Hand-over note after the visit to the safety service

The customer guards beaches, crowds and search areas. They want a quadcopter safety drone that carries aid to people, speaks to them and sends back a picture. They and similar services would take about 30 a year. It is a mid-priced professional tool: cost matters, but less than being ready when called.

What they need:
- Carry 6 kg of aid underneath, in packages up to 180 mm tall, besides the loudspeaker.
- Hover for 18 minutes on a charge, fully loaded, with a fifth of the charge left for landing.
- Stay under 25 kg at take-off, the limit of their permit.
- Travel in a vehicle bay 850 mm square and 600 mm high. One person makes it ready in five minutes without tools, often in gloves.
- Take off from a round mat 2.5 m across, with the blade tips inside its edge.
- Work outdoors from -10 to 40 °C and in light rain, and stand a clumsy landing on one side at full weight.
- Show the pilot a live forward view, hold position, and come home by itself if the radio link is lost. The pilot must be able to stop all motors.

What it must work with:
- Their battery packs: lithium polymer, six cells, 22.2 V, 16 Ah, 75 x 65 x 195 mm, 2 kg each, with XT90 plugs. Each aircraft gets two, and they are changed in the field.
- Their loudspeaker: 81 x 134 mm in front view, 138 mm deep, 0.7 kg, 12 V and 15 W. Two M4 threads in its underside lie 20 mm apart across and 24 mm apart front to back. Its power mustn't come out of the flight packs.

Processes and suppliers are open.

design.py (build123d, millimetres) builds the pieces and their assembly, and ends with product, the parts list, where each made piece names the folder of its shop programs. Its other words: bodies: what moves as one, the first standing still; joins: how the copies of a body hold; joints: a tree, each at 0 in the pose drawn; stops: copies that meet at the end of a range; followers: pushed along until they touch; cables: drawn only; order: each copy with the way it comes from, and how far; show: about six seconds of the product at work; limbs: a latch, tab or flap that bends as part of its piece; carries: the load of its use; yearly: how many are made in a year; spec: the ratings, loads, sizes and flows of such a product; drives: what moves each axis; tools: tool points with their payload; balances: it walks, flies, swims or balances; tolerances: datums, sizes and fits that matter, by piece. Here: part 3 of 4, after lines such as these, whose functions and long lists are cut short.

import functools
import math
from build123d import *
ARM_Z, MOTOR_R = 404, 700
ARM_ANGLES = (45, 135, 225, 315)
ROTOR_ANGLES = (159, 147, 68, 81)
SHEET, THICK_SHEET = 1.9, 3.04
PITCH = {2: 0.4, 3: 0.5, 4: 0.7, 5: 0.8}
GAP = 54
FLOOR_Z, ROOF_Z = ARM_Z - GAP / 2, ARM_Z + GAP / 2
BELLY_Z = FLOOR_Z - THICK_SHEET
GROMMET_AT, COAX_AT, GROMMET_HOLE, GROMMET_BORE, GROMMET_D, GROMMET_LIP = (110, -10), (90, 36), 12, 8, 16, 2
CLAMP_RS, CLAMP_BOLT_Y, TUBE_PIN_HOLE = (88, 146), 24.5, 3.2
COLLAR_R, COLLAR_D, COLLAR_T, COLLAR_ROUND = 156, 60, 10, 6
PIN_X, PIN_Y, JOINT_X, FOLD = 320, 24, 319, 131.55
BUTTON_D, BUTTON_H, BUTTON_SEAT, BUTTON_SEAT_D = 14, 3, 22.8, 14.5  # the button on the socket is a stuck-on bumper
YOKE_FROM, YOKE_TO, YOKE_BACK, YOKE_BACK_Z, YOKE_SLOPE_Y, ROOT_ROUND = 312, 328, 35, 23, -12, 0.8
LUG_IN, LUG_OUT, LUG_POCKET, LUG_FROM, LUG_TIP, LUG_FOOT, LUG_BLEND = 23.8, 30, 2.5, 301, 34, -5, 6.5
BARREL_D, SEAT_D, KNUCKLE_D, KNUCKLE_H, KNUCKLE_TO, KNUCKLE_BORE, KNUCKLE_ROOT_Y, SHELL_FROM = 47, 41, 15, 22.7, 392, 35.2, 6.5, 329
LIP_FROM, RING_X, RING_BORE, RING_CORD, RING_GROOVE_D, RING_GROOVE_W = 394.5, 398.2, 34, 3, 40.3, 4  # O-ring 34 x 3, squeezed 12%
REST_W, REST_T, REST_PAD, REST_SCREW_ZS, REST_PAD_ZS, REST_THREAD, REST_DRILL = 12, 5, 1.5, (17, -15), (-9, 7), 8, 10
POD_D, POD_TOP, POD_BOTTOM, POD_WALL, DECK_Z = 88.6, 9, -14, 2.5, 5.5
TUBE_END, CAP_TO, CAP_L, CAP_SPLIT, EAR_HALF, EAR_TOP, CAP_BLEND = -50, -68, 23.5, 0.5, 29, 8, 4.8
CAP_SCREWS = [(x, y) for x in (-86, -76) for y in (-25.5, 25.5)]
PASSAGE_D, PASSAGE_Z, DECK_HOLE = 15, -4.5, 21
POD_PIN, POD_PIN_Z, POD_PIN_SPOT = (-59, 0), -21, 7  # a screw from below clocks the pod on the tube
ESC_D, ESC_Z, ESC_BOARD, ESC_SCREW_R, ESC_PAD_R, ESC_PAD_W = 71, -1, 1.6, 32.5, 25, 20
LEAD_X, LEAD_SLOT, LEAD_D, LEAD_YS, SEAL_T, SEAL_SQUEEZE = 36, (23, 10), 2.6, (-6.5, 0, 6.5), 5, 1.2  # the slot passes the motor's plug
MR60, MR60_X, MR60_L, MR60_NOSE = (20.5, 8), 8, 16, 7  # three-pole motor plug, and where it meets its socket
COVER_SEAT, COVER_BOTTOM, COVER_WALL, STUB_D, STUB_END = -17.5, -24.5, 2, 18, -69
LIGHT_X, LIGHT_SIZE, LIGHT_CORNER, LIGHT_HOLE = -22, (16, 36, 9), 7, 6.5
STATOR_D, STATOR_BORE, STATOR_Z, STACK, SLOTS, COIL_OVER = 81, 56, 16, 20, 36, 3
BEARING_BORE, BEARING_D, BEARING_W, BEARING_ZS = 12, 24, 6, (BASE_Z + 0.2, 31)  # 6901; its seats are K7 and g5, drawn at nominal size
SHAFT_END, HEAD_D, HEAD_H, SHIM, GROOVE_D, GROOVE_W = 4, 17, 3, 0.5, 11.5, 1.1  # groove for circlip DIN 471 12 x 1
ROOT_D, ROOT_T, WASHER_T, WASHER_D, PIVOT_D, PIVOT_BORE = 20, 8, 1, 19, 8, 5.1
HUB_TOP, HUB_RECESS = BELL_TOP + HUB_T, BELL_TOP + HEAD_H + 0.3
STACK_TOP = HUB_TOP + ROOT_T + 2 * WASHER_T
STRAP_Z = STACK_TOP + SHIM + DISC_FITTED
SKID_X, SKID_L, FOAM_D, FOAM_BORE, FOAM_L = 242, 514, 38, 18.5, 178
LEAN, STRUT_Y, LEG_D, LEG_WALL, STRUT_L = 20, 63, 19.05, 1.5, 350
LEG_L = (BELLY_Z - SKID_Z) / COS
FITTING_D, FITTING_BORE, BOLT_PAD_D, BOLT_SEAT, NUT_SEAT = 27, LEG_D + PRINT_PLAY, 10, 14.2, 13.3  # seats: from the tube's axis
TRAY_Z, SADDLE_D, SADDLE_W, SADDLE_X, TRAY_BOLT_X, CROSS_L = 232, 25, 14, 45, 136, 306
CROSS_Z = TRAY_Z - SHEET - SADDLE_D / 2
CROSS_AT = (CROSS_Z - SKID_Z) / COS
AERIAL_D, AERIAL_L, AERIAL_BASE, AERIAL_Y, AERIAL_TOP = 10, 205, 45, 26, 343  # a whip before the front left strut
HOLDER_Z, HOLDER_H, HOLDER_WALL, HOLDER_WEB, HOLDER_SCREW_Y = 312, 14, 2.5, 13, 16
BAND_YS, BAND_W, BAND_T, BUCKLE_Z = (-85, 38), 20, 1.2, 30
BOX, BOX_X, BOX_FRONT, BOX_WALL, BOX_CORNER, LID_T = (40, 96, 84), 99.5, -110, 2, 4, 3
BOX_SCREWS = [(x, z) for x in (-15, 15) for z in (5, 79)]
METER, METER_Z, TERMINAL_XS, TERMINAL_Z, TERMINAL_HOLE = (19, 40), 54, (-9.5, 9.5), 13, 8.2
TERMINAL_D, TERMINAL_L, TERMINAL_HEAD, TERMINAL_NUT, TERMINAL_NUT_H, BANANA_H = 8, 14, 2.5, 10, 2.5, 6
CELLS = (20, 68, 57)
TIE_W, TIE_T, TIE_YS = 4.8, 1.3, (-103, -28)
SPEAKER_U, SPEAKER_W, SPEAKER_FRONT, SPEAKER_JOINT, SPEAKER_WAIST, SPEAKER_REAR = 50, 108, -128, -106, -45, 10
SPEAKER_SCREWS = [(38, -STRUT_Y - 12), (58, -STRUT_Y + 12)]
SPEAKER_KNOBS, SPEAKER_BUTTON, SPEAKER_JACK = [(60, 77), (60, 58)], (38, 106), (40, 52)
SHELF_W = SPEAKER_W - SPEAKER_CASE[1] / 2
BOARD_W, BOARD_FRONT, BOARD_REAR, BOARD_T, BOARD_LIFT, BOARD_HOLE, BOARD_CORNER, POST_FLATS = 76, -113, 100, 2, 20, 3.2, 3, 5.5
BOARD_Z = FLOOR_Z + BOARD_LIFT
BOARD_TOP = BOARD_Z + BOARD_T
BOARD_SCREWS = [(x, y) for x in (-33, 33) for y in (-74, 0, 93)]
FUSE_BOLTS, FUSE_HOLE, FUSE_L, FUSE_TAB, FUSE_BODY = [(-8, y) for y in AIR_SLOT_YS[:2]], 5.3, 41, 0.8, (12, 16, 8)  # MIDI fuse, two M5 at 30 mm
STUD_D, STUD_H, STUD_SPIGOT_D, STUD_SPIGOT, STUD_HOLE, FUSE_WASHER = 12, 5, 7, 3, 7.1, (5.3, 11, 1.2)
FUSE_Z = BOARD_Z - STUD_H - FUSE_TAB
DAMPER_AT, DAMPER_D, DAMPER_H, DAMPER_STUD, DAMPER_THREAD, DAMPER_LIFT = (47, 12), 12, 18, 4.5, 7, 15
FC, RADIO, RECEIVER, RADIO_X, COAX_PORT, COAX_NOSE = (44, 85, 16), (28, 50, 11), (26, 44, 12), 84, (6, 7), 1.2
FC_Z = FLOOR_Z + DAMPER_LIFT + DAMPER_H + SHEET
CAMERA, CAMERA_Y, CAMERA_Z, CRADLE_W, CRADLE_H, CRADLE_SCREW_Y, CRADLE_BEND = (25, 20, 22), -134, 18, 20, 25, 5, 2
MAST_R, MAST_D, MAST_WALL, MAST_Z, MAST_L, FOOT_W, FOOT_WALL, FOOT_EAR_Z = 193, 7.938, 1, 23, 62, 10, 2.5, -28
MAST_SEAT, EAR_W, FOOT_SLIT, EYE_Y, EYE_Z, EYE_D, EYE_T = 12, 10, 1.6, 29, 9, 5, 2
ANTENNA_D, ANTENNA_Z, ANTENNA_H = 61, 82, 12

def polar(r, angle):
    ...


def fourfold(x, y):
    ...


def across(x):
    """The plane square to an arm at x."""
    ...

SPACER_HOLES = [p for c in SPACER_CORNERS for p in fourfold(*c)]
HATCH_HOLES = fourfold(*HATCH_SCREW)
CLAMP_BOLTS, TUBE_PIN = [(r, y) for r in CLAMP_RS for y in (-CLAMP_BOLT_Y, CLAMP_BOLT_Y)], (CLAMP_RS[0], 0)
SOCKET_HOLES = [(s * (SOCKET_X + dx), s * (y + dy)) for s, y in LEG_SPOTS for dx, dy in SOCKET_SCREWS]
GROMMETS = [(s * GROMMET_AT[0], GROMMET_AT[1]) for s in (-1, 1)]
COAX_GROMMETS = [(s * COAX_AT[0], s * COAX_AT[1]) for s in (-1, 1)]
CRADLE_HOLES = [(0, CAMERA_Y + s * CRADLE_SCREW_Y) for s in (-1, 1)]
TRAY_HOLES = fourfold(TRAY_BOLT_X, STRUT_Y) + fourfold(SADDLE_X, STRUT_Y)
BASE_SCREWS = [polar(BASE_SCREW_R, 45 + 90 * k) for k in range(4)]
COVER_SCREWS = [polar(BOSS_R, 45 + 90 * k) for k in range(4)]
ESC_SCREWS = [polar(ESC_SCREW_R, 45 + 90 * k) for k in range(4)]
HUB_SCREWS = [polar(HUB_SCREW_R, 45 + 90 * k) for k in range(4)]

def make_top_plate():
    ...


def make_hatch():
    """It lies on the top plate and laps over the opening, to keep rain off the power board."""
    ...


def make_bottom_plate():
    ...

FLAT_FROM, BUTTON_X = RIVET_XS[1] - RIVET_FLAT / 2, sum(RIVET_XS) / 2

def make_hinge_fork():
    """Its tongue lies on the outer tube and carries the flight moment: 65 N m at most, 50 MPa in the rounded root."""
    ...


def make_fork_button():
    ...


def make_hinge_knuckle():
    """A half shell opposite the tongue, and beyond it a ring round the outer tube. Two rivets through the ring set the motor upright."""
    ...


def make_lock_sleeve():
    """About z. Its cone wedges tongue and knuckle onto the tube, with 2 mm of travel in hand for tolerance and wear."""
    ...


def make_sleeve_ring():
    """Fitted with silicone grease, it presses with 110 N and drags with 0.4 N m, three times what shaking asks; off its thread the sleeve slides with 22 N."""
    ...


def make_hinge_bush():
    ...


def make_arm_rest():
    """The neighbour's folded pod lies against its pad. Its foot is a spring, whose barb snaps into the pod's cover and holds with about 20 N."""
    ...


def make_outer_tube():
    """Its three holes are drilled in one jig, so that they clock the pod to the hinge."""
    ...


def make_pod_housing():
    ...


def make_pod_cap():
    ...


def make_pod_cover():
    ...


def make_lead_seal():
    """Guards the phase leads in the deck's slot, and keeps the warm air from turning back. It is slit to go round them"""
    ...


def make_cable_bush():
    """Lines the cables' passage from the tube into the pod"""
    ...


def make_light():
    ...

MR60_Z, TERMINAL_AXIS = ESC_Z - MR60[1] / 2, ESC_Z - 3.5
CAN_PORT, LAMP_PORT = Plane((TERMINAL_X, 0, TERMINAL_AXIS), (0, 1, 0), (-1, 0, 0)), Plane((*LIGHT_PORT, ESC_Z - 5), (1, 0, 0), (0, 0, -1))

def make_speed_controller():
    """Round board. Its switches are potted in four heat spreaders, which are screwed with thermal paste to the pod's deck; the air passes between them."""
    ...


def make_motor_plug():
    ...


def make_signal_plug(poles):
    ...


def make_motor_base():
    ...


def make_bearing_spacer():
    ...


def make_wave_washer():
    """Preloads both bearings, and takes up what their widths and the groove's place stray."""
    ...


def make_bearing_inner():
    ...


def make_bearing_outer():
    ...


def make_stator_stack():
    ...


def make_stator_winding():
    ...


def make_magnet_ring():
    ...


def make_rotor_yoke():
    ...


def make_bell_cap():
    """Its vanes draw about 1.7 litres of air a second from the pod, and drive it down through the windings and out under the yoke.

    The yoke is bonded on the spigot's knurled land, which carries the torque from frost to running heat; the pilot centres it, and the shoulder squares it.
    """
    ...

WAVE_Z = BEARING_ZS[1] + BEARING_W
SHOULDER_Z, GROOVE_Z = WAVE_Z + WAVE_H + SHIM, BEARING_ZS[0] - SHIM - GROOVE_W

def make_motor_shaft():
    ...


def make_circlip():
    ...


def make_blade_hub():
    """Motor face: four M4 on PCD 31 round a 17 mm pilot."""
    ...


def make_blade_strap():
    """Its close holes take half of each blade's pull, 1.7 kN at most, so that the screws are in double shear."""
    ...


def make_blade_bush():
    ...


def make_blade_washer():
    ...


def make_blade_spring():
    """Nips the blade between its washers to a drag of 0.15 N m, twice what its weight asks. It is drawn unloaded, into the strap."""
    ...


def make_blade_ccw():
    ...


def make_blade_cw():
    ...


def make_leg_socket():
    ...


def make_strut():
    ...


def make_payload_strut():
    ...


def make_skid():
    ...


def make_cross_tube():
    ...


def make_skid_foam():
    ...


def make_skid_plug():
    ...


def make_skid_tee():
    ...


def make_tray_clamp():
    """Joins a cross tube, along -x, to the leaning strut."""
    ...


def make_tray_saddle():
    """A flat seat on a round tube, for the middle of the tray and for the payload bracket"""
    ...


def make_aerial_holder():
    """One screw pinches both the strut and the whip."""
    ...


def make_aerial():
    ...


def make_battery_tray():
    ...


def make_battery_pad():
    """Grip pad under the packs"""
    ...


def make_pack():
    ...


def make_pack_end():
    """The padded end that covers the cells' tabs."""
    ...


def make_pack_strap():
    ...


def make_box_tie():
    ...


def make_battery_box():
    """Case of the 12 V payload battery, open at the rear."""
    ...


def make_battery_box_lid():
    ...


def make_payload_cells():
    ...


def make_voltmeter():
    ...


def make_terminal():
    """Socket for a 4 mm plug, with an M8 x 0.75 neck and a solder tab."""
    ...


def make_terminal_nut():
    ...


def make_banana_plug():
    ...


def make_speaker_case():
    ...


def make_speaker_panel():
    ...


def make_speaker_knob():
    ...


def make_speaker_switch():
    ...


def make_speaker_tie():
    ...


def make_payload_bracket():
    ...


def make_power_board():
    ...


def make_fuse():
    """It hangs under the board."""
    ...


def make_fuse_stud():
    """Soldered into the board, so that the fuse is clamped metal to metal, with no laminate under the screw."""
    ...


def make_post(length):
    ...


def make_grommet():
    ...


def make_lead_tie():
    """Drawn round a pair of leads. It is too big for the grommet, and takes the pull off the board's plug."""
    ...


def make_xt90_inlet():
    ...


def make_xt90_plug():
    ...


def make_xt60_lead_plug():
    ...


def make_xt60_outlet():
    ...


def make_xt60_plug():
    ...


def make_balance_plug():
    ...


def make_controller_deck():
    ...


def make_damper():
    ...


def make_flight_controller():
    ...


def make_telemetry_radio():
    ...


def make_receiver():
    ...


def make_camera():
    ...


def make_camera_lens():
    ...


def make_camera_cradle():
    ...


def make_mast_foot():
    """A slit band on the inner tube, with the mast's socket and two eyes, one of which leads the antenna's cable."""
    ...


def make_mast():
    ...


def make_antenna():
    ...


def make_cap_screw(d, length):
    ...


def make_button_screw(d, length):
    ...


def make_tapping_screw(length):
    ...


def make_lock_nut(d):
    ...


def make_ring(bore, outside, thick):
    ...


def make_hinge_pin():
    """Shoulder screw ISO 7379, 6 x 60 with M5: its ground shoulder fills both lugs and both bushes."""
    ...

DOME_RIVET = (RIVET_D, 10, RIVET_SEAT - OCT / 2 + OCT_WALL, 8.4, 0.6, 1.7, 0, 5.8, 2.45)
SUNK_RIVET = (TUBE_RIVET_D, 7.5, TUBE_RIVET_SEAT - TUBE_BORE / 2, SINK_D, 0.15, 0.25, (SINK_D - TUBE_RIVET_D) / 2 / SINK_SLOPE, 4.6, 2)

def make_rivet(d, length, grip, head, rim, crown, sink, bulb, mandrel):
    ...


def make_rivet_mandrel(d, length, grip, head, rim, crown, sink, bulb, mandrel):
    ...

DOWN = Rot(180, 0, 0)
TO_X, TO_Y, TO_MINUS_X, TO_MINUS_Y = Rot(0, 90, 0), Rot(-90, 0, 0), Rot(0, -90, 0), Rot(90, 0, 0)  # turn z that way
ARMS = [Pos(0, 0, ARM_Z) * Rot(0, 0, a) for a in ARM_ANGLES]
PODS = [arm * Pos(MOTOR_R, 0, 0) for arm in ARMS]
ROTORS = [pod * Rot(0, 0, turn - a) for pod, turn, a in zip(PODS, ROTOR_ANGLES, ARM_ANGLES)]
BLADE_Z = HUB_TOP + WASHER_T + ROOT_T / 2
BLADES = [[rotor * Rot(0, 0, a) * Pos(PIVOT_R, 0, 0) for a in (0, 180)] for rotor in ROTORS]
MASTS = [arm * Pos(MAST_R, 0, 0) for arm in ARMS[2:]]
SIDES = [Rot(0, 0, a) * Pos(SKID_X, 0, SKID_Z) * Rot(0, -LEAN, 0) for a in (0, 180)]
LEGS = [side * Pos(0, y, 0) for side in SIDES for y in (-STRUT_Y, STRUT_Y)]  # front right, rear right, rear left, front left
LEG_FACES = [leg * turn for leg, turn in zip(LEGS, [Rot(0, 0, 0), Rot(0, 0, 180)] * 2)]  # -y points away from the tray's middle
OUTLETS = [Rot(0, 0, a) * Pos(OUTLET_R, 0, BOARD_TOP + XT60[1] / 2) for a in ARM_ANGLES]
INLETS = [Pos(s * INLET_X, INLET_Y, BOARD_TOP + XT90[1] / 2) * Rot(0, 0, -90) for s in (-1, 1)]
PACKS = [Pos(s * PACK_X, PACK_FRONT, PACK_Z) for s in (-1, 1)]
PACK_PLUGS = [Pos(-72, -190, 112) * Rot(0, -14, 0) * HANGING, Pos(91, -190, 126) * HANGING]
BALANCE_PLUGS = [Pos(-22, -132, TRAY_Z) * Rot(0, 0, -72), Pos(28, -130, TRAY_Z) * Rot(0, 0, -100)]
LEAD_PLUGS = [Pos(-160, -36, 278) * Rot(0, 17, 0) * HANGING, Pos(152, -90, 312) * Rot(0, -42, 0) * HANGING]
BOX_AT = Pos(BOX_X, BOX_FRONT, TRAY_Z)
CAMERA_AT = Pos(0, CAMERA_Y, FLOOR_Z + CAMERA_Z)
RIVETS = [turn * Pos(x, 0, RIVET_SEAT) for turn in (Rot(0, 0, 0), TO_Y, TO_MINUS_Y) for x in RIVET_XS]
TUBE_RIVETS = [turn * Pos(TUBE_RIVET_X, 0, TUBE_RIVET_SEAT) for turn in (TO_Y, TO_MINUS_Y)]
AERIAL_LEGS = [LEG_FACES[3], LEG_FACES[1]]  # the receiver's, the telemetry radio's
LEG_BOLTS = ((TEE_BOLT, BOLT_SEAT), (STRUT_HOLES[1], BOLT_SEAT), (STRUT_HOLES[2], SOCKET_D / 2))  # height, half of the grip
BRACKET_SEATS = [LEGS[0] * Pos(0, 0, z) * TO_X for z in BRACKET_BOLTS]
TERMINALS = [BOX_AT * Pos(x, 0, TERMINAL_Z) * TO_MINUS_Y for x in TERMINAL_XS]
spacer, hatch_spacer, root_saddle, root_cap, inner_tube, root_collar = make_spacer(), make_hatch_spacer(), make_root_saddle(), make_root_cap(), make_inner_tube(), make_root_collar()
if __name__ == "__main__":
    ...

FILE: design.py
    fork, knuckle, sleeve, hinge_bush, arm_rest, outer_tube = make_hinge_fork(), make_hinge_knuckle(), make_lock_sleeve(), make_hinge_bush(), make_arm_rest(), make_outer_tube()
    housing, pod_cap, pod_cover, light, esc = make_pod_housing(), make_pod_cap(), make_pod_cover(), make_light(), make_speed_controller()
    base, bearing_spacer, inner_ring, outer_ring = make_motor_base(), make_bearing_spacer(), make_bearing_inner(), make_bearing_outer()
    stack, winding, magnets, yoke, bell_cap, shaft = make_stator_stack(), make_stator_winding(), make_magnet_ring(), make_rotor_yoke(), make_bell_cap(), make_motor_shaft()
    hub, strap, blade_bush, blade_washer, blade_ccw, blade_cw = make_blade_hub(), make_blade_strap(), make_blade_bush(), make_blade_washer(), make_blade_ccw(), make_blade_cw()
    socket, strut, skid, cross_tube, foam, skid_plug = make_leg_socket(), make_strut(), make_skid(), make_cross_tube(), make_skid_foam(), make_skid_plug()
    tee, tray_clamp, saddle, pack, pack_end, pack_strap = make_skid_tee(), make_tray_clamp(), make_tray_saddle(), make_pack(), make_pack_end(), make_pack_strap()
    inlet, outlet, arm_plug, pack_plug, lead_plug, balance_plug = make_xt90_inlet(), make_xt60_outlet(), make_xt60_plug(), make_xt90_plug(), make_xt60_lead_plug(), make_balance_plug()
    damper, mast_foot, mast, antenna, terminal, knob, box_tie = make_damper(), make_mast_foot(), make_mast(), make_antenna(), make_terminal(), make_speaker_knob(), make_box_tie()
    cap, button, nut, ring, tapping = (functools.cache(f) for f in (make_cap_screw, make_button_screw, make_lock_nut, make_ring, make_tapping_screw))
    rivet, mandrel, tube_rivet, tube_mandrel = make_rivet(*DOME_RIVET), make_rivet_mandrel(*DOME_RIVET), make_rivet(*SUNK_RIVET), make_rivet_mandrel(*SUNK_RIVET)
    hinge_pin, fork_button, circlip, wave_washer, blade_spring, cable_bush = make_hinge_pin(), make_fork_button(), make_circlip(), make_wave_washer(), make_blade_spring(), make_cable_bush()
    lead_seal, motor_plug, can_plug, light_plug, aerial_holder, aerial = make_lead_seal(), make_motor_plug(), make_signal_plug(4), make_signal_plug(2), make_aerial_holder(), make_aerial()
    sleeve_ring, grommet, lead_tie, terminal_nut, banana_plug = make_sleeve_ring(), make_grommet(), make_lead_tie(), make_terminal_nut(), make_banana_plug()
    board_post, damper_post, fuse_stud = make_post(BOARD_LIFT), make_post(DAMPER_LIFT), make_fuse_stud()
    assembly = Compound(children=[
        Pos(0, 0, BELLY_Z) * make_bottom_plate(),  # Bottom plate-1
        Pos(0, 0, ROOF_Z) * make_top_plate(),  # Top plate-1
        Pos(0, 0, ROOF_Z + SHEET) * make_hatch(),  # Hatch-1
        *[Pos(*p, FLOOR_Z) * spacer for p in SPACER_HOLES],  # Spacer
        *[Pos(*p, FLOOR_Z) * hatch_spacer for p in HATCH_HOLES],  # Hatch spacer
        *[Pos(*p, z) * button(3, 8) for holes, z in ((SPACER_HOLES, ROOF_Z + SHEET), (HATCH_HOLES, ROOF_Z + 2 * SHEET)) for p in holes],  # Top screw
        *[Pos(*p, BELLY_Z) * DOWN * button(3, 8) for p in SPACER_HOLES + HATCH_HOLES + BOARD_SCREWS + fourfold(*DAMPER_AT)],  # Bottom screw
        *[arm * DOWN * across(r).location * root_saddle for arm in ARMS for r in CLAMP_RS],  # Root saddle
        *[arm * across(r).location * root_cap for arm in ARMS for r in CLAMP_RS],  # Root cap
        *[arm * Pos(*p, BELLY_Z - ARM_Z) * DOWN * button(3, 8) for arm in ARMS for p in CLAMP_BOLTS],  # Saddle screw
        *[arm * Pos(*p, GAP / 2 + SHEET) * button(3, 35) for arm in ARMS for p in CLAMP_BOLTS],  # Clamp screw
        *[arm * at * button(3, 12) for at in (Pos(*TUBE_PIN, GAP / 2 + SHEET), Pos(*TUBE_PIN, BELLY_Z - ARM_Z) * DOWN) for arm in ARMS],  # Tube screw
        *[arm * inner_tube for arm in ARMS],  # Inner tube
        *[arm * Pos(COLLAR_R, 0, 0) * root_collar for arm in ARMS],  # Root collar
        *[arm * fork for arm in ARMS],  # Hinge fork
        *[arm * at * rivet for arm in ARMS for at in RIVETS],  # Rivet
        *[arm * at * mandrel for arm in ARMS for at in RIVETS],  # Rivet mandrel
        *[arm * Pos(BUTTON_X, 0, BUTTON_SEAT) * DOWN * fork_button for arm in ARMS],  # Fork button
        *[arm * arm_rest for arm in ARMS],  # Arm rest
        *[arm * Pos(PIN_X, -YOKE_BACK - 3, z) * TO_MINUS_Y * button(3, 10) for arm in ARMS for z in REST_SCREW_ZS],  # Rest screw
        *[arm * Pos(PIN_X, PIN_Y, -LUG_OUT) * hinge_pin for arm in ARMS],  # Hinge pin
        *[arm * Pos(PIN_X, PIN_Y, -LUG_OUT - 1) * ring(5.3, 10, 1) for arm in ARMS],  # Hinge washer
        *[arm * Pos(PIN_X, PIN_Y, -LUG_OUT - 1) * DOWN * nut(5) for arm in ARMS],  # Hinge nut
        *[arm * knuckle for arm in ARMS],  # Hinge knuckle
        *[arm * Pos(PIN_X, PIN_Y, 0) * Rot(a, 0, 0) * Pos(0, 0, KNUCKLE_H) * hinge_bush for arm in ARMS for a in (0, 180)],  # Hinge bush
        *[arm * across(0).location * sleeve for arm in ARMS],  # Lock sleeve
        *[arm * across(RING_X).location * sleeve_ring for arm in ARMS],  # Sleeve ring
        *[arm * outer_tube for arm in ARMS],  # Outer tube
        *[arm * at * tube_rivet for arm in ARMS for at in TUBE_RIVETS],  # Tube rivet
        *[arm * at * tube_mandrel for arm in ARMS for at in TUBE_RIVETS],  # Tube rivet mandrel
        *[pod * housing for pod in PODS],  # Pod housing
        *[pod * Pos(TUBE_END, 0, PASSAGE_Z) * TO_MINUS_X * cable_bush for pod in PODS],  # Cable bush
        *[pod * pod_cap for pod in PODS],  # Pod cap
        *[pod * Pos(*p, EAR_TOP) * cap(3, 16) for pod in PODS for p in CAP_SCREWS],  # Cap screw
        *[pod * Pos(*POD_PIN, POD_PIN_Z) * DOWN * button(3, 6) for pod in PODS],  # Pod screw
        *[pod * pod_cover for pod in PODS],  # Pod cover
        *[pod * Pos(*p, COVER_SEAT) * DOWN * cap(3, 10) for pod in PODS for p in COVER_SCREWS],  # Cover screw
        *[pod * Pos(LIGHT_X, 0, COVER_BOTTOM) * light for pod in PODS],  # Navigation light
        *[pod * esc for pod in PODS],  # Speed controller
        *[pod * Pos(*p, ESC_Z) * DOWN * cap(3, 10) for pod in PODS for p in ESC_SCREWS],  # Controller screw
        *[pod * Pos(0, 0, POD_TOP - SEAL_T) * lead_seal for pod in PODS],  # Lead seal
        *[pod * Pos(MR60_X, 0, MR60_Z) * motor_plug for pod in PODS],  # Motor plug
        *[pod * CAN_PORT.location * can_plug for pod in PODS],  # CAN plug
        *[pod * LAMP_PORT.location * light_plug for pod in PODS],  # Light plug
        *[pod * base for pod in PODS],  # Motor base
        *[pod * Pos(*p, DECK_Z) * DOWN * cap(4, 12) for pod in PODS for p in BASE_SCREWS],  # Base screw
        *[pod * Pos(0, 0, STATOR_Z) * stack for pod in PODS],  # Stator stack
        *[pod * Pos(0, 0, STATOR_Z) * winding for pod in PODS],  # Stator winding
        *[pod * Pos(0, 0, z) * outer_ring for pod in PODS for z in BEARING_ZS],  # Bearing outer ring
        *[pod * Pos(0, 0, z) * inner_ring for pod in PODS for z in BEARING_ZS],  # Bearing inner ring
        *[pod * Pos(0, 0, BEARING_ZS[0] + BEARING_W) * bearing_spacer for pod in PODS],  # Bearing spacer
        *[rotor * shaft for rotor in ROTORS],  # Motor shaft
        *[rotor * Pos(0, 0, z - SHIM) * ring(12, 18, SHIM) for rotor in ROTORS for z in (SHOULDER_Z, BEARING_ZS[0])],  # Shim
        *[rotor * Pos(0, 0, WAVE_Z) * wave_washer for rotor in ROTORS],  # Wave washer
        *[rotor * Pos(0, 0, BEARING_ZS[0] - SHIM - 1) * circlip for rotor in ROTORS],  # Circlip
        *[rotor * bell_cap for rotor in ROTORS],  # Bell cap
        *[rotor * yoke for rotor in ROTORS],  # Rotor yoke
        *[rotor * Pos(0, 0, STATOR_Z) * magnets for rotor in ROTORS],  # Magnet ring
        *[rotor * hub for rotor in ROTORS],  # Blade hub
        *[rotor * Pos(*p, HUB_TOP) * cap(4, 12) for rotor in ROTORS for p in HUB_SCREWS],  # Hub screw
        *[rotor * Pos(0, 0, STRAP_Z) * strap for rotor in ROTORS],  # Blade strap
        *[at * Pos(0, 0, HUB_TOP) * blade_bush for pair in BLADES for at in pair],  # Blade bush
        *[at * Pos(0, 0, z) * blade_washer for pair in BLADES for z in (HUB_TOP, STACK_TOP - WASHER_T) for at in pair],  # Blade washer
        *[at * Pos(0, 0, STACK_TOP) * ring(PIVOT_D, 14, SHIM) for pair in BLADES for at in pair],  # Blade shim
        *[at * Pos(0, 0, STACK_TOP + SHIM) * blade_spring for pair in BLADES for at in pair],  # Blade spring
        *[at * Pos(0, 0, STRAP_Z + THICK_SHEET) * button(5, 20) for pair in BLADES for at in pair],  # Blade screw
        *[at * Pos(0, 0, BLADE_Z) * blade_ccw for pair in BLADES[0::2] for at in pair],  # Blade CCW
        *[at * Pos(0, 0, BLADE_Z) * blade_cw for pair in BLADES[1::2] for at in pair],  # Blade CW
        *[leg * Pos(0, 0, LEG_L) * socket for leg in LEGS],  # Leg socket
        *[Pos(*p, FLOOR_Z) * button(4, 10) for p in SOCKET_HOLES],  # Socket screw
        LEGS[0] * make_payload_strut(),  # Payload strut-1
        *[leg * strut for leg in LEGS[1:]],  # Strut
        *[leg * tee for leg in LEGS],  # Skid tee
        *[leg * Pos(0, 0, CROSS_AT) * Rot(0, LEAN, 0) * tray_clamp for leg in LEGS],  # Tray clamp
        *[leg * Pos(0, -half, z) * TO_MINUS_Y * button(4, 35) for z, half in LEG_BOLTS[:2] for leg in LEG_FACES],  # Strut bolt
        *[leg * Pos(0, -half, z) * TO_MINUS_Y * button(4, 30) for z, half in LEG_BOLTS[2:] for leg in LEG_FACES],  # Socket bolt
        *[leg * Pos(0, half, z) * TO_Y * nut(4) for z, half in LEG_BOLTS for leg in LEG_FACES],  # Strut nut
        *[leg * Pos(0, 0, HOLDER_Z) * aerial_holder for leg in AERIAL_LEGS],  # Aerial holder
        *[leg * Pos(HOLDER_WEB / 2, -HOLDER_SCREW_Y, HOLDER_Z) * TO_X * tapping(13) for leg in AERIAL_LEGS],  # Holder screw
        *[leg * Pos(0, -AERIAL_Y, AERIAL_TOP) * aerial for leg in AERIAL_LEGS],  # Aerial
        *[side * TO_Y * skid for side in SIDES],  # Skid
        *[leg * Pos(BOLT_SEAT, 0, 0) * TO_X * button(4, 35) for leg in LEGS],  # Skid bolt
        *[leg * Pos(-BOLT_SEAT, 0, 0) * TO_MINUS_X * nut(4) for leg in LEGS],  # Skid nut
        *[side * way * Pos(0, 0, SKID_L / 2 + 4 - FOAM_L) * foam for side in SIDES for way in (TO_MINUS_Y, TO_Y)],  # Skid foam
        *[side * way * Pos(0, 0, SKID_L / 2) * skid_plug for side in SIDES for way in (TO_MINUS_Y, TO_Y)],  # Skid plug
        *[Pos(0, y, CROSS_Z) * TO_X * cross_tube for y in (-STRUT_Y, STRUT_Y)],  # Cross tube
        *[Pos(*p, CROSS_Z) * saddle for p in fourfold(SADDLE_X, STRUT_Y)],  # Tray saddle
        Pos(0, 0, TRAY_Z - SHEET) * make_battery_tray(),  # Battery tray-1
        *[Pos(*p, TRAY_Z) * button(4, 35) for p in TRAY_HOLES],  # Tray bolt
        *[Pos(*p, CROSS_Z - NUT_SEAT) * DOWN * nut(4) for p in TRAY_HOLES],  # Tray nut
        Pos(0, 0, TRAY_Z) * make_battery_pad(),  # Battery pad-1
        *[at * pack for at in PACKS],  # Battery pack
        *[at * pack_end for at in PACKS],  # Battery pack end
        *[Pos(0, y, TRAY_Z - SHEET) * pack_strap for y in BAND_YS],  # Pack strap
        *[at * pack_plug for at in PACK_PLUGS],  # Pack plug
        *[at * balance_plug for at in BALANCE_PLUGS],  # Balance plug
        *[at * lead_plug for at in LEAD_PLUGS],  # Payload plug
        BOX_AT * make_battery_box(),  # Battery box-1
        BOX_AT * Pos(0, BOX[1], 0) * make_battery_box_lid(),  # Battery box lid-1
        *[BOX_AT * Pos(x, BOX[1] + LID_T, z) * TO_Y * tapping(13) for x, z in BOX_SCREWS],  # Lid screw
        BOX_AT * Pos((CELLS[0] - BOX[0]) / 2 + BOX_WALL, 24, (BOX[2] - CELLS[2]) / 2) * make_payload_cells(),  # Payload battery-1
        BOX_AT * Pos(0, 0, METER_Z) * make_voltmeter(),  # Voltmeter-1
        TERMINALS[0] * terminal,  # Plus terminal-1
        TERMINALS[1] * terminal,  # Minus terminal-1
        *[at * terminal_nut for at in TERMINALS],  # Terminal nut
        TERMINALS[0] * Pos(0, 0, TERMINAL_HEAD) * banana_plug,  # Plus plug-1
        TERMINALS[1] * Pos(0, 0, TERMINAL_HEAD) * banana_plug,  # Minus plug-1
        *[Pos(BOX_X, y, TRAY_Z - SHEET) * box_tie for y in TIE_YS],  # Box tie
        LEGS[0] * make_payload_bracket(),  # Payload bracket-1
        *[at * saddle for at in BRACKET_SEATS],  # Bracket saddle
        *[at * Pos(0, 0, SADDLE_D / 2 + THICK_SHEET) * button(4, 35) for at in BRACKET_SEATS],  # Bracket bolt
        *[at * Pos(0, 0, -NUT_SEAT) * DOWN * nut(4) for at in BRACKET_SEATS],  # Bracket nut
        SIDES[0] * make_speaker_case(),  # Loudspeaker case-1
        SIDES[0] * make_speaker_panel(),  # Loudspeaker panel-1
        *[SIDES[0] * Pos(u, SPEAKER_FRONT + 2, w) * knob for u, w in SPEAKER_KNOBS],  # Loudspeaker knob
        SIDES[0] * Pos(SPEAKER_BUTTON[0], SPEAKER_FRONT + 2, SPEAKER_BUTTON[1]) * make_speaker_switch(),  # Loudspeaker switch-1
        *[SIDES[0] * Pos(*p, SHELF_W - THICK_SHEET) * DOWN * button(4, 10) for p in SPEAKER_SCREWS],  # Loudspeaker screw
        SIDES[0] * Pos(SPEAKER_U + 4, SPEAKER_JOINT + 7, SHELF_W) * make_speaker_tie(),  # Loudspeaker tie-1
        Pos(0, 0, BOARD_Z) * make_power_board(),  # Power board-1
        *[Pos(*p, FLOOR_Z) * board_post for p in BOARD_SCREWS],  # Post
        *[Pos(*p, FLOOR_Z) * damper_post for p in fourfold(*DAMPER_AT)],  # Damper post
        *[Pos(*p, BOARD_TOP) * button(3, 6) for p in BOARD_SCREWS],  # Board screw
        *[Pos(*p, BOARD_Z) * fuse_stud for p in FUSE_BOLTS],  # Fuse stud
        Pos(0, 0, FUSE_Z) * make_fuse(),  # Main fuse-1
        *[Pos(*p, FUSE_Z) * DOWN * ring(*FUSE_WASHER) for p in FUSE_BOLTS],  # Fuse washer
        *[Pos(*p, FUSE_Z - FUSE_WASHER[2]) * DOWN * button(5, 10) for p in FUSE_BOLTS],  # Fuse screw
        *[Pos(*p, FLOOR_Z) * grommet for p in GROMMETS + COAX_GROMMETS],  # Grommet
        *[Pos(*p, FLOOR_Z + GROMMET_LIP) * lead_tie for p in GROMMETS],  # Lead tie
        *[at * inlet for at in INLETS],  # Battery inlet
        *[at * outlet for at in OUTLETS],  # Arm outlet
        *[at * arm_plug for at in OUTLETS],  # Arm plug
        *[Pos(*p, FLOOR_Z + DAMPER_LIFT) * damper for p in fourfold(*DAMPER_AT)],  # Damper
        Pos(0, 0, FC_Z - SHEET) * make_controller_deck(),  # Controller deck-1
        *[Pos(*p, FC_Z) * button(3, 8) for p in fourfold(*DAMPER_AT)],  # Deck screw
        Pos(0, 0, FC_Z) * make_flight_controller(),  # Flight controller-1
        Pos(RADIO_X, 0, FLOOR_Z) * make_telemetry_radio(),  # Telemetry radio-1
        Pos(-RADIO_X, 0, FLOOR_Z) * make_receiver(),  # Receiver-1
        Pos(0, CAMERA_Y, FLOOR_Z) * make_camera_cradle(),  # Camera cradle-1
        *[Pos(*p, FLOOR_Z + SHEET) * button(3, 10) for p in CRADLE_HOLES],  # Cradle screw
        *[Pos(*p, BELLY_Z) * DOWN * nut(3) for p in CRADLE_HOLES],  # Cradle nut
        CAMERA_AT * make_camera(),  # Camera-1
        CAMERA_AT * make_camera_lens(),  # Camera lens-1
        *[CAMERA_AT * way * Pos(0, 0, CAMERA[0] / 2 + SHEET) * cap(2, 6) for way in (TO_X, TO_MINUS_X)],  # Camera screw
        *[at * mast_foot for at in MASTS],  # Mast foot
        *[at * Pos(0, -EAR_W / 2, FOOT_EAR_Z) * TO_MINUS_Y * cap(3, 16) for at in MASTS],  # Foot screw
        *[at * Pos(0, EAR_W / 2, FOOT_EAR_Z) * TO_Y * nut(3) for at in MASTS],  # Foot nut
        *[at * Pos(0, 0, MAST_Z) * mast for at in MASTS],  # Mast
        *[at * Pos(0, 0, ANTENNA_Z) * antenna for at in MASTS],  # Antenna
    ])


# ---- The product
def nth(name, k=0, each=1):
    """The copies of a piece that belong to arm, leg or set k."""
    return [f"{name}-{k * each + i + 1}" for i in range(each)]


def every(name, count):
    return nth(name, 0, count)


def spot(place, *point):
    return [round(v, 3) for v in (place * Pos(*point)).position]


def heading(place, *way):
    return [round(v, 5) for v in ((place * Pos(*way)).position - place.position).normalized()]


def put(copies, way, travel=40, **more):
    return {"put": copies if isinstance(copies, list) else [copies], "from": list(way), "travel": travel, **more}


def made(material, finish, *names, **more):
    return {name: {"folder": name.lower().replace(" ", "_"), "material": material, "finish": finish, **more} for name in names}


def bought(what, material, finish, grams, **more):
    return {"bought": what, "material": material, "finish": finish, "grams": grams, **more}


def standard(what, finish, *names):
    return {name: {"bought": what, "finish": finish} for name in names}


def thread(d, start, end, male=False):
    return {"male": male, "d": d, "pitch": PITCH.get(d, 0.75), "from": list(start), "to": list(end)}


def coiled(angle):
    """Two loose turns in the inner tube: 75 mm of slack, of which the fold takes 55 at most."""
    return [(110 + 17.5 * k, *polar(13, angle + 90 * k)) for k in range(9)]


def cable(d, colour, *runs):
    """Each run is a body, a place, and points in that place; a point may carry its direction as three more numbers."""
    points = [(body, Vector(spot(place, *p[:3])), heading(place, *p[3:]) if len(p) > 3 else None) for body, place, *run in runs for p in run]
    chord = lambda k: (points[min(k + 1, len(points) - 1)][1] - points[k][1]).normalized() if k < len(points) - 1 else Vector()
    ways = [way or [round(v, 4) for v in (chord(k) + (chord(k - 1) if k else Vector())).normalized()] for k, (_, _, way) in enumerate(points)]
    return {"d": d, "finish": f"{colour} rubber", "through": [[body, list(p), way] for (body, p, _), way in zip(points, ways)]}


ALU, BLACK, NYLON, STEEL, DARK_STEEL = "aluminium 6061-T6", "#1b1b20 anodised", "#2c2e36 plastic", "stainless steel", "blackened steel"
UP, UNDER, FRONT, REAR, RIGHT, LEFT, HERE = (0, 0, 1), (0, 0, -1), (0, -1, 0), (0, 1, 0), (1, 0, 0), (-1, 0, 0), Location()
MOTOR = "frameless outer-rotor brushless motor 8120, 100 KV, 36 slots, 40 poles, 44 V 2900 W"
PACK_NAME, SPEAKER, CAMERA_NAME = "lithium polymer pack 6S 22.2 V 16 Ah 15 C with balance lead and thermistor", "portable loudspeaker with amplifier, 12 V 15 W", "camera 12 V 1 W, 25 mm"
TUBE_RIVET_NAME, XT90_RATING = "blind rivet 3.2 x 8, countersunk, stainless, grip 3 to 5", "90 A for a minute, 0.3 milliohm"
TERMINAL_NAME, TERMINAL_THREAD = "4 mm socket, hole 8.2 mm, 24 A, 60 V", [thread(TERMINAL_D, (0, 0, -TERMINAL_L), (0, 0, 0), True)]
pieces = {
    **made(ALU, "#cbc5d0 anodised", "Top plate", "Hatch"),
    **made(ALU, "#4a4854 anodised", "Battery tray"),
    **made(ALU, BLACK, "Bottom plate", "Spacer", "Hatch spacer", "Root saddle", "Root cap", "Pod housing", "Pod cap", "Motor base", "Leg socket", "Strut", "Payload strut", "Skid", "Cross tube", "Controller deck", "Mast"),
    **made(ALU, "#34343c anodised", "Bell cap", "Blade strap"),
    **made(ALU, "#2c2e36 anodised", "Hinge fork", "Hinge knuckle"),
    **made(ALU, "aluminium", "Bearing spacer"),
    **made("aluminium 6063-T6", "#303038 anodised", "Inner tube"),
    **made("aluminium 7075-T6", BLACK, "Blade hub"),
    **made("aluminium 5052-H32", BLACK, "Payload bracket", "Camera cradle"),
    **made("PA12", NYLON, "Root collar", "Lock sleeve", "Arm rest", "Mast foot"),
    **made("PA12", "#1b1b20 plastic", "Pod cover", "Skid tee", "Tray clamp", "Tray saddle", "Aerial holder"),
    **made("PA12", "#1b1b20 plastic", "Bracket saddle", folder="tray_saddle"),
    **made("PA12", "#1590dc plastic", "Battery box", "Battery box lid"),
    **made("phosphor bronze", "bronze", "Hinge bush"),
    **made("brass C360", "tin", "Fuse stud"),
    **made("mild steel S235", "#1b1b20 paint", "Rotor yoke"),
    **made("stainless steel 303", STEEL, "Motor shaft", "Blade bush"),
    **made("PTFE", "white plastic", "Blade washer"),
    **made("foam", "#5e5258 foam", "Skid foam"),
    **made("rubber EPDM", "black rubber", "Battery pad", "Lead seal"),
    **made("FR4", "black", "Power board"),  # its live parts are coated with silicone, except the sockets' contacts and the fuse's seats
    "Outer tube": bought("carbon fibre tube 35 x 32 x 328, roll-wrapped 3K, cut and drilled to order", "carbon fibre", "#2a2c34 plastic", 80),
    "Blade CCW": bought("folding propeller blade 30 x 11 in, anticlockwise", "carbon-filled nylon", "#84828f plastic", 54),
    "Blade CW": bought("folding propeller blade 30 x 11 in, clockwise", "carbon-filled nylon", "#84828f plastic", 54),
    "Stator stack": bought(MOTOR, "laminated silicon steel", "steel", 215),
    "Stator winding": bought(MOTOR, "copper", "copper", 110),
    "Magnet ring": bought(MOTOR, "neodymium magnets", "nickel", 62),
    "Bearing outer ring": {"bought": "BEARING 6901"}, "Bearing inner ring": {"bought": "BEARING 6901"},
    "Shim": bought("shim ring 12 x 18 x 0.5, steel, DIN 988", "steel", "steel", 0.6),
    "Wave washer": bought("wave spring washer 12 x 18 x 0.2, for 12 mm shaft, 25 N", "spring steel", "bright steel", 0.22, flexible=True),
    "Blade shim": bought("shim ring 8 x 14 x 0.5, stainless, DIN 988", STEEL, STEEL, 0.4),
    "Blade spring": bought("disc spring DIN 2093 C, 16 x 8.2 x 0.4, 154 N, stainless", "stainless spring steel", STEEL, 0.47, flexible=True),
    "Hinge pin": bought("shoulder screw 6 x 60, M5, ISO 7379, stainless", STEEL, STEEL, 17, threads=[thread(5, (0, 0, -2.4), (0, 0, -9.5), True)]),
    "Circlip": bought("shaft circlip DIN 471 12 x 1, groove 11.5 x 1.1", "spring steel", "blackened spring steel", 0.5, flexible=True),
    "Speed controller": bought("speed controller 12S 80 A, sensorless field-oriented, CAN, potted", "aluminium and glass epoxy", "dark green", 60),
    "Motor plug": bought("MR60 three-pole plug, 60 A", "pa66", "#f2d040 plastic", 6),
    "CAN plug": bought("JST GH plug, 4 poles, 1 A", "pbt", "white plastic", 0.1),
    "Light plug": bought("JST GH plug, 2 poles, 1 A", "pbt", "white plastic", 0.1),

    "Navigation light": bought("LED navigation light 12 V 1 W", "polycarbonate", "#d8d4d0 plastic", 8),
    "Rivet": bought("blind rivet 4 x 10, dome, aluminium, grip 5 to 6.5", "aluminium AlMg3.5", "aluminium", 0.38, set=True),
    "Rivet mandrel": bought("blind rivet 4 x 10, dome, aluminium, grip 5 to 6.5", "mild steel", "zinc steel", 0.43),
    "Tube rivet": bought(TUBE_RIVET_NAME, STEEL, STEEL, 0.6, set=True),
    "Tube rivet mandrel": bought(TUBE_RIVET_NAME, STEEL, STEEL, 0.25),
    "Cable bush": bought("snap bush for a 15 mm hole in a 9 mm wall, bore 12.5, nylon", "pa66", "black plastic", 0.6),
    "Grommet": bought("rubber grommet for a 12 mm hole, 12 x 8, 3 mm panel", "rubber", "black rubber", 1, flexible=True),
    "Lead tie": bought("cable tie 2.5 x 100, nylon, 80 N", "pa66", "black plastic", 0.1, flexible=True),
    "Skid plug": bought("tube end plug for tube dia. 19 x 1-2", "polyethylene", "black plastic", 1.3),
    "Battery pack": bought(PACK_NAME, "lithium polymer cells", "#eedcc0 plastic", 1900),
    "Battery pack end": bought(PACK_NAME, "foam and shrink sleeve", "#15151c plastic", 70),
    "Pack strap": bought("hook-and-loop battery strap 20 x 600 with buckle", "nylon webbing", "black fabric", 12, flexible=True),
    "Pack plug": bought(f"XT90-S anti-spark plug, {XT90_RATING}", "pa66", "#f2d040 plastic", 9),
    "Balance plug": bought("balance plug JST XH, 7 poles, with grip", "pa66", "white plastic", 2),
    "Payload plug": bought("XT60 plug with sheath, 60 A", "pa66", "#f0b860 plastic", 5),
    "Battery inlet": bought(f"XT90PW-M board socket, {XT90_RATING}", "pa66", "#e09a30 plastic", 9),
    "Arm outlet": bought("XT60PW-F board socket, 60 A", "pa66", "#f2d040 plastic", 4),
    "Arm plug": bought("XT60 plug, 60 A", "pa66", "#f2d040 plastic", 4),
    "Main fuse": bought("bolt-down fuse MIDI 200 A 58 V, M5", "tinned copper and pa66", "#7040a0 plastic", 7),
    "Fuse washer": bought("conical spring washer DIN 6796, 5.3 x 11 x 1.2, tightened flat", "spring steel", "zinc steel", 0.7),
    "Payload battery": bought("lithium-ion pack 3S 11.1 V 3 Ah with protection board, 5 A resettable fuse and thermistor", "18650 cells", "blue plastic", 155),
    "Voltmeter": bought("LED panel voltmeter 5 to 30 V with touch key, 10 mA lit, 0.05 mA dark, snap-in", "abs", "#2a1c24 plastic", 12),  # the key lies behind its window
    "Plus terminal": bought(TERMINAL_NAME, "pa6 and brass", "#e0184c plastic", 2.8, threads=TERMINAL_THREAD),
    "Minus terminal": bought(TERMINAL_NAME, "pa6 and brass", "black plastic", 2.8, threads=TERMINAL_THREAD),
    "Terminal nut": bought(TERMINAL_NAME, "brass, nickel-plated", "nickel", 0.8, threads=[thread(TERMINAL_D, (0, 0, -BOX_WALL - TERMINAL_NUT_H), (0, 0, -BOX_WALL))]),
    "Plus plug": bought("banana plug 4 mm, low head, red, 10 A", "pa6 and brass", "#e0184c plastic", 2),
    "Minus plug": bought("banana plug 4 mm, low head, black, 10 A", "pa6 and brass", "black plastic", 2),
    "Box tie": bought("cable tie 4.8 x 370, nylon, 220 N", "pa66", "white plastic", 2.5, flexible=True),
    "Loudspeaker tie": bought("cable tie 4.8 x 450, nylon, 220 N", "pa66", "white plastic", 3, flexible=True),
    "Loudspeaker case": bought(SPEAKER, "abs", "#b9b2bc plastic", 560, threads=[thread(4, (*p, SHELF_W), (*p, SHELF_W + 8)) for p in SPEAKER_SCREWS]),
    "Loudspeaker panel": bought(SPEAKER, "abs", "#15151c plastic", 130),
    "Loudspeaker knob": bought(SPEAKER, "abs", "aluminium", 3),
    "Loudspeaker switch": bought(SPEAKER, "abs", "#c82840 plastic", 1),
    **{name: bought(f"hexagon standoff M3 x {length}, female-female, 5.5 across flats, brass", "brass", "brass", round(0.18 * length, 1), threads=[thread(3, (0, 0, z), (0, 0, length / 2)) for z in (0, length)])
       for name, length in (("Post", BOARD_LIFT), ("Damper post", DAMPER_LIFT))},
    "Damper": bought("gel damper 12 x 18, M3 stud and tapped hole", "steel and silicone", "#3060b0 rubber", 4,
                     threads=[thread(3, (0, 0, 0), (0, 0, -DAMPER_STUD), True), thread(3, (0, 0, DAMPER_H), (0, 0, DAMPER_H - DAMPER_THREAD))]),
    "Flight controller": bought("flight controller 5 V 2.5 W, three inertial units, barometer, two CAN buses", "aluminium case", "#d8681c paint", 60),
    "Telemetry radio": bought("telemetry and video radio 12 V 4 W", "aluminium case", "dark grey paint", 35),
    "Receiver": bought("radio control receiver 5 V 0.5 W with failsafe", "abs", "black plastic", 15),
    "Camera": bought(CAMERA_NAME, "abs", "#3a3640 plastic", 14, threads=[thread(2, (s * CAMERA[0] / 2, 0, 0), (s * (CAMERA[0] / 2 - 5), 0, 0)) for s in (-1, 1)]),
    "Camera lens": bought(CAMERA_NAME, "glass", "chrome", 0.2),
    "Antenna": bought("GNSS receiver and compass 5 V 0.5 W, 61 mm", "abs", "white plastic", 36),
    "Aerial": bought("whip aerial 2.4 GHz 5 dBi, 10 x 205, with coaxial lead and MMCX plug", "polyurethane and copper", "#1b1b20 plastic", 18),
    **standard("ORING 34x3", "black rubber", "Sleeve ring"),
    **standard("FOOT 14x3", NYLON, "Fork button"),
    # Screws in tapped metal are set with medium thread locker, and the nuts on screws have a nylon insert.
    # The bolts through the leg tubes pin them, and draw the slit fittings onto them: 2 N m in the sockets, 0.6 N m in nylon.
    **standard("ISO7380 M3x6", DARK_STEEL, "Pod screw", "Board screw"),
    **standard("ISO7380 M3x8", DARK_STEEL, "Top screw", "Bottom screw", "Saddle screw", "Deck screw"),
    **standard("ISO7380 M3x12", DARK_STEEL, "Tube screw"),
    **standard("ISO7380 M3x35", DARK_STEEL, "Clamp screw"),
    **standard("ISO7380 M3x10", STEEL, "Cradle screw", "Rest screw"),
    **standard("ISO7380 M4x10", STEEL, "Socket screw", "Loudspeaker screw"),
    **standard("ISO7380 M4x30", STEEL, "Socket bolt"),
    **standard("ISO7380 M4x35", STEEL, "Strut bolt", "Skid bolt", "Tray bolt", "Bracket bolt"),
    **standard("ISO7380 M5x10", STEEL, "Fuse screw"),
    **standard("ISO7380 M5x20", "zinc steel", "Blade screw"),  # class 10.9
    **standard("ISO4762 M2x6", STEEL, "Camera screw"),
    **standard("ISO4762 M3x10", STEEL, "Cover screw", "Controller screw"),
    **standard("ISO4762 M3x16", STEEL, "Cap screw", "Foot screw"),
    **standard("ISO4762 M4x12", STEEL, "Base screw", "Hub screw"),
    **standard("ISO10511 M3", STEEL, "Cradle nut", "Foot nut"),
    **standard("ISO10511 M4", STEEL, "Strut nut", "Skid nut", "Tray nut", "Bracket nut"),
    **standard("ISO7040 M5", STEEL, "Hinge nut"),
    **standard("ISO7089 M5", STEEL, "Hinge washer"),
    **standard("TAPPING 2.9x13", STEEL, "Holder screw", "Lid screw"),
}

ARM_PIECES = {"Hinge knuckle": 1, "Hinge bush": 2, "Outer tube": 1, "Tube rivet": 2, "Tube rivet mandrel": 2, "Pod housing": 1, "Cable bush": 1, "Pod cap": 1, "Cap screw": 4, "Pod screw": 1, "Pod cover": 1,
              "Cover screw": 4, "Navigation light": 1, "Speed controller": 1, "Controller screw": 4, "Lead seal": 1, "Motor plug": 1, "CAN plug": 1, "Light plug": 1, "Motor base": 1, "Base screw": 4,
              "Stator stack": 1, "Stator winding": 1, "Bearing outer ring": 2, "Bearing spacer": 1}
ROTOR_PIECES = {"Bearing inner ring": 2, "Motor shaft": 1, "Shim": 2, "Wave washer": 1, "Circlip": 1, "Bell cap": 1, "Rotor yoke": 1, "Magnet ring": 1, "Blade hub": 1, "Hub screw": 4, "Blade strap": 1,
                "Blade bush": 2, "Blade washer": 4, "Blade shim": 2, "Blade spring": 2, "Blade screw": 2}
HANDS = (1, -1, 1, -1)  # anticlockwise or clockwise, from above
ACROSS = [(arm + 90 - rotor + 180) % 360 - 180 for arm, rotor in zip(ARM_ANGLES, ROTOR_ANGLES)]  # turns that lay each propeller across its arm
bodies, joints, stops, drives, limbs, followers, cables = {"frame": ["Bottom plate-1"]}, [], [], [], [], [], []
arm_groups, arm_steps, root_steps, prop_steps = [], [], [], []
STRUTS = ["Payload strut-1", *every("Strut", 3)]
joins = [["Battery pad-1", "Battery tray-1", "glue"], ["Voltmeter-1", "Battery box-1", "snap"],
         # on double-sided foam tape, which is peeled off to change them
         ["Flight controller-1", "Controller deck-1", "glue"], ["Telemetry radio-1", "Bottom plate-1", "glue"], ["Receiver-1", "Bottom plate-1", "glue"], ["Payload battery-1", "Battery box-1", "glue"],
         # plugs are held by their spring contacts, and pull out by hand
         *[[f"{pole} plug-1", f"{pole} terminal-1", "press"] for pole in ("Plus", "Minus")],
         *[[plug, outlet, "press"] for plug, outlet in zip(every("Arm plug", 4), every("Arm outlet", 4))],
         # the box's ties and the packs' straps also pass through the tray's slots, and the straps are closed by hook and loop
         ["Loudspeaker tie-1", "Loudspeaker case-1", "tie"],
         *[[tie, "Battery box-1", "tie"] for tie in every("Box tie", 2)],
         *[[strap, other, "tie"] for strap in every("Pack strap", 2) for other in every("Battery pack", 2)],
         *[[plug, "Battery tray-1", "rests"] for plug in every("Balance plug", 2)],
         # a blind rivet is swollen by its mandrel, which breaks off inside it
         *[[mandrel, rivet, "crimp"] for mandrel, rivet in zip(every("Rivet mandrel", 24), every("Rivet", 24))],
         *[[rivet, f"Inner tube-{k // 6 + 1}", "stake"] for k, rivet in enumerate(every("Rivet", 24))],
         *[join for k in range(8) for join in ([f"Tube rivet mandrel-{k + 1}", f"Tube rivet-{k + 1}", "crimp"], [f"Tube rivet-{k + 1}", f"Outer tube-{k // 2 + 1}", "stake"])],
         *[[socket, "Power board-1", "solder"] for socket in every("Battery inlet", 2) + every("Arm outlet", 4) + every("Fuse stud", 2)],
         *[[f"Aerial holder-{n}", other, "clamp"] for n, strut in ((1, STRUTS[3]), (2, STRUTS[1])) for other in (strut, f"Aerial-{n}")],
         *[[f"{part}-{k + 1}", f"Skid-{k // 2 + 1}", "press"] for part in ("Skid foam", "Skid plug") for k in range(4)],
         *[join for n in (1, 2) for join in ([f"Mast foot-{n}", f"Inner tube-{n + 2}", "clamp"], [f"Mast-{n}", f"Mast foot-{n}", "glue"], [f"Antenna-{n}", f"Mast-{n}", "glue"])]]
stowed = {}
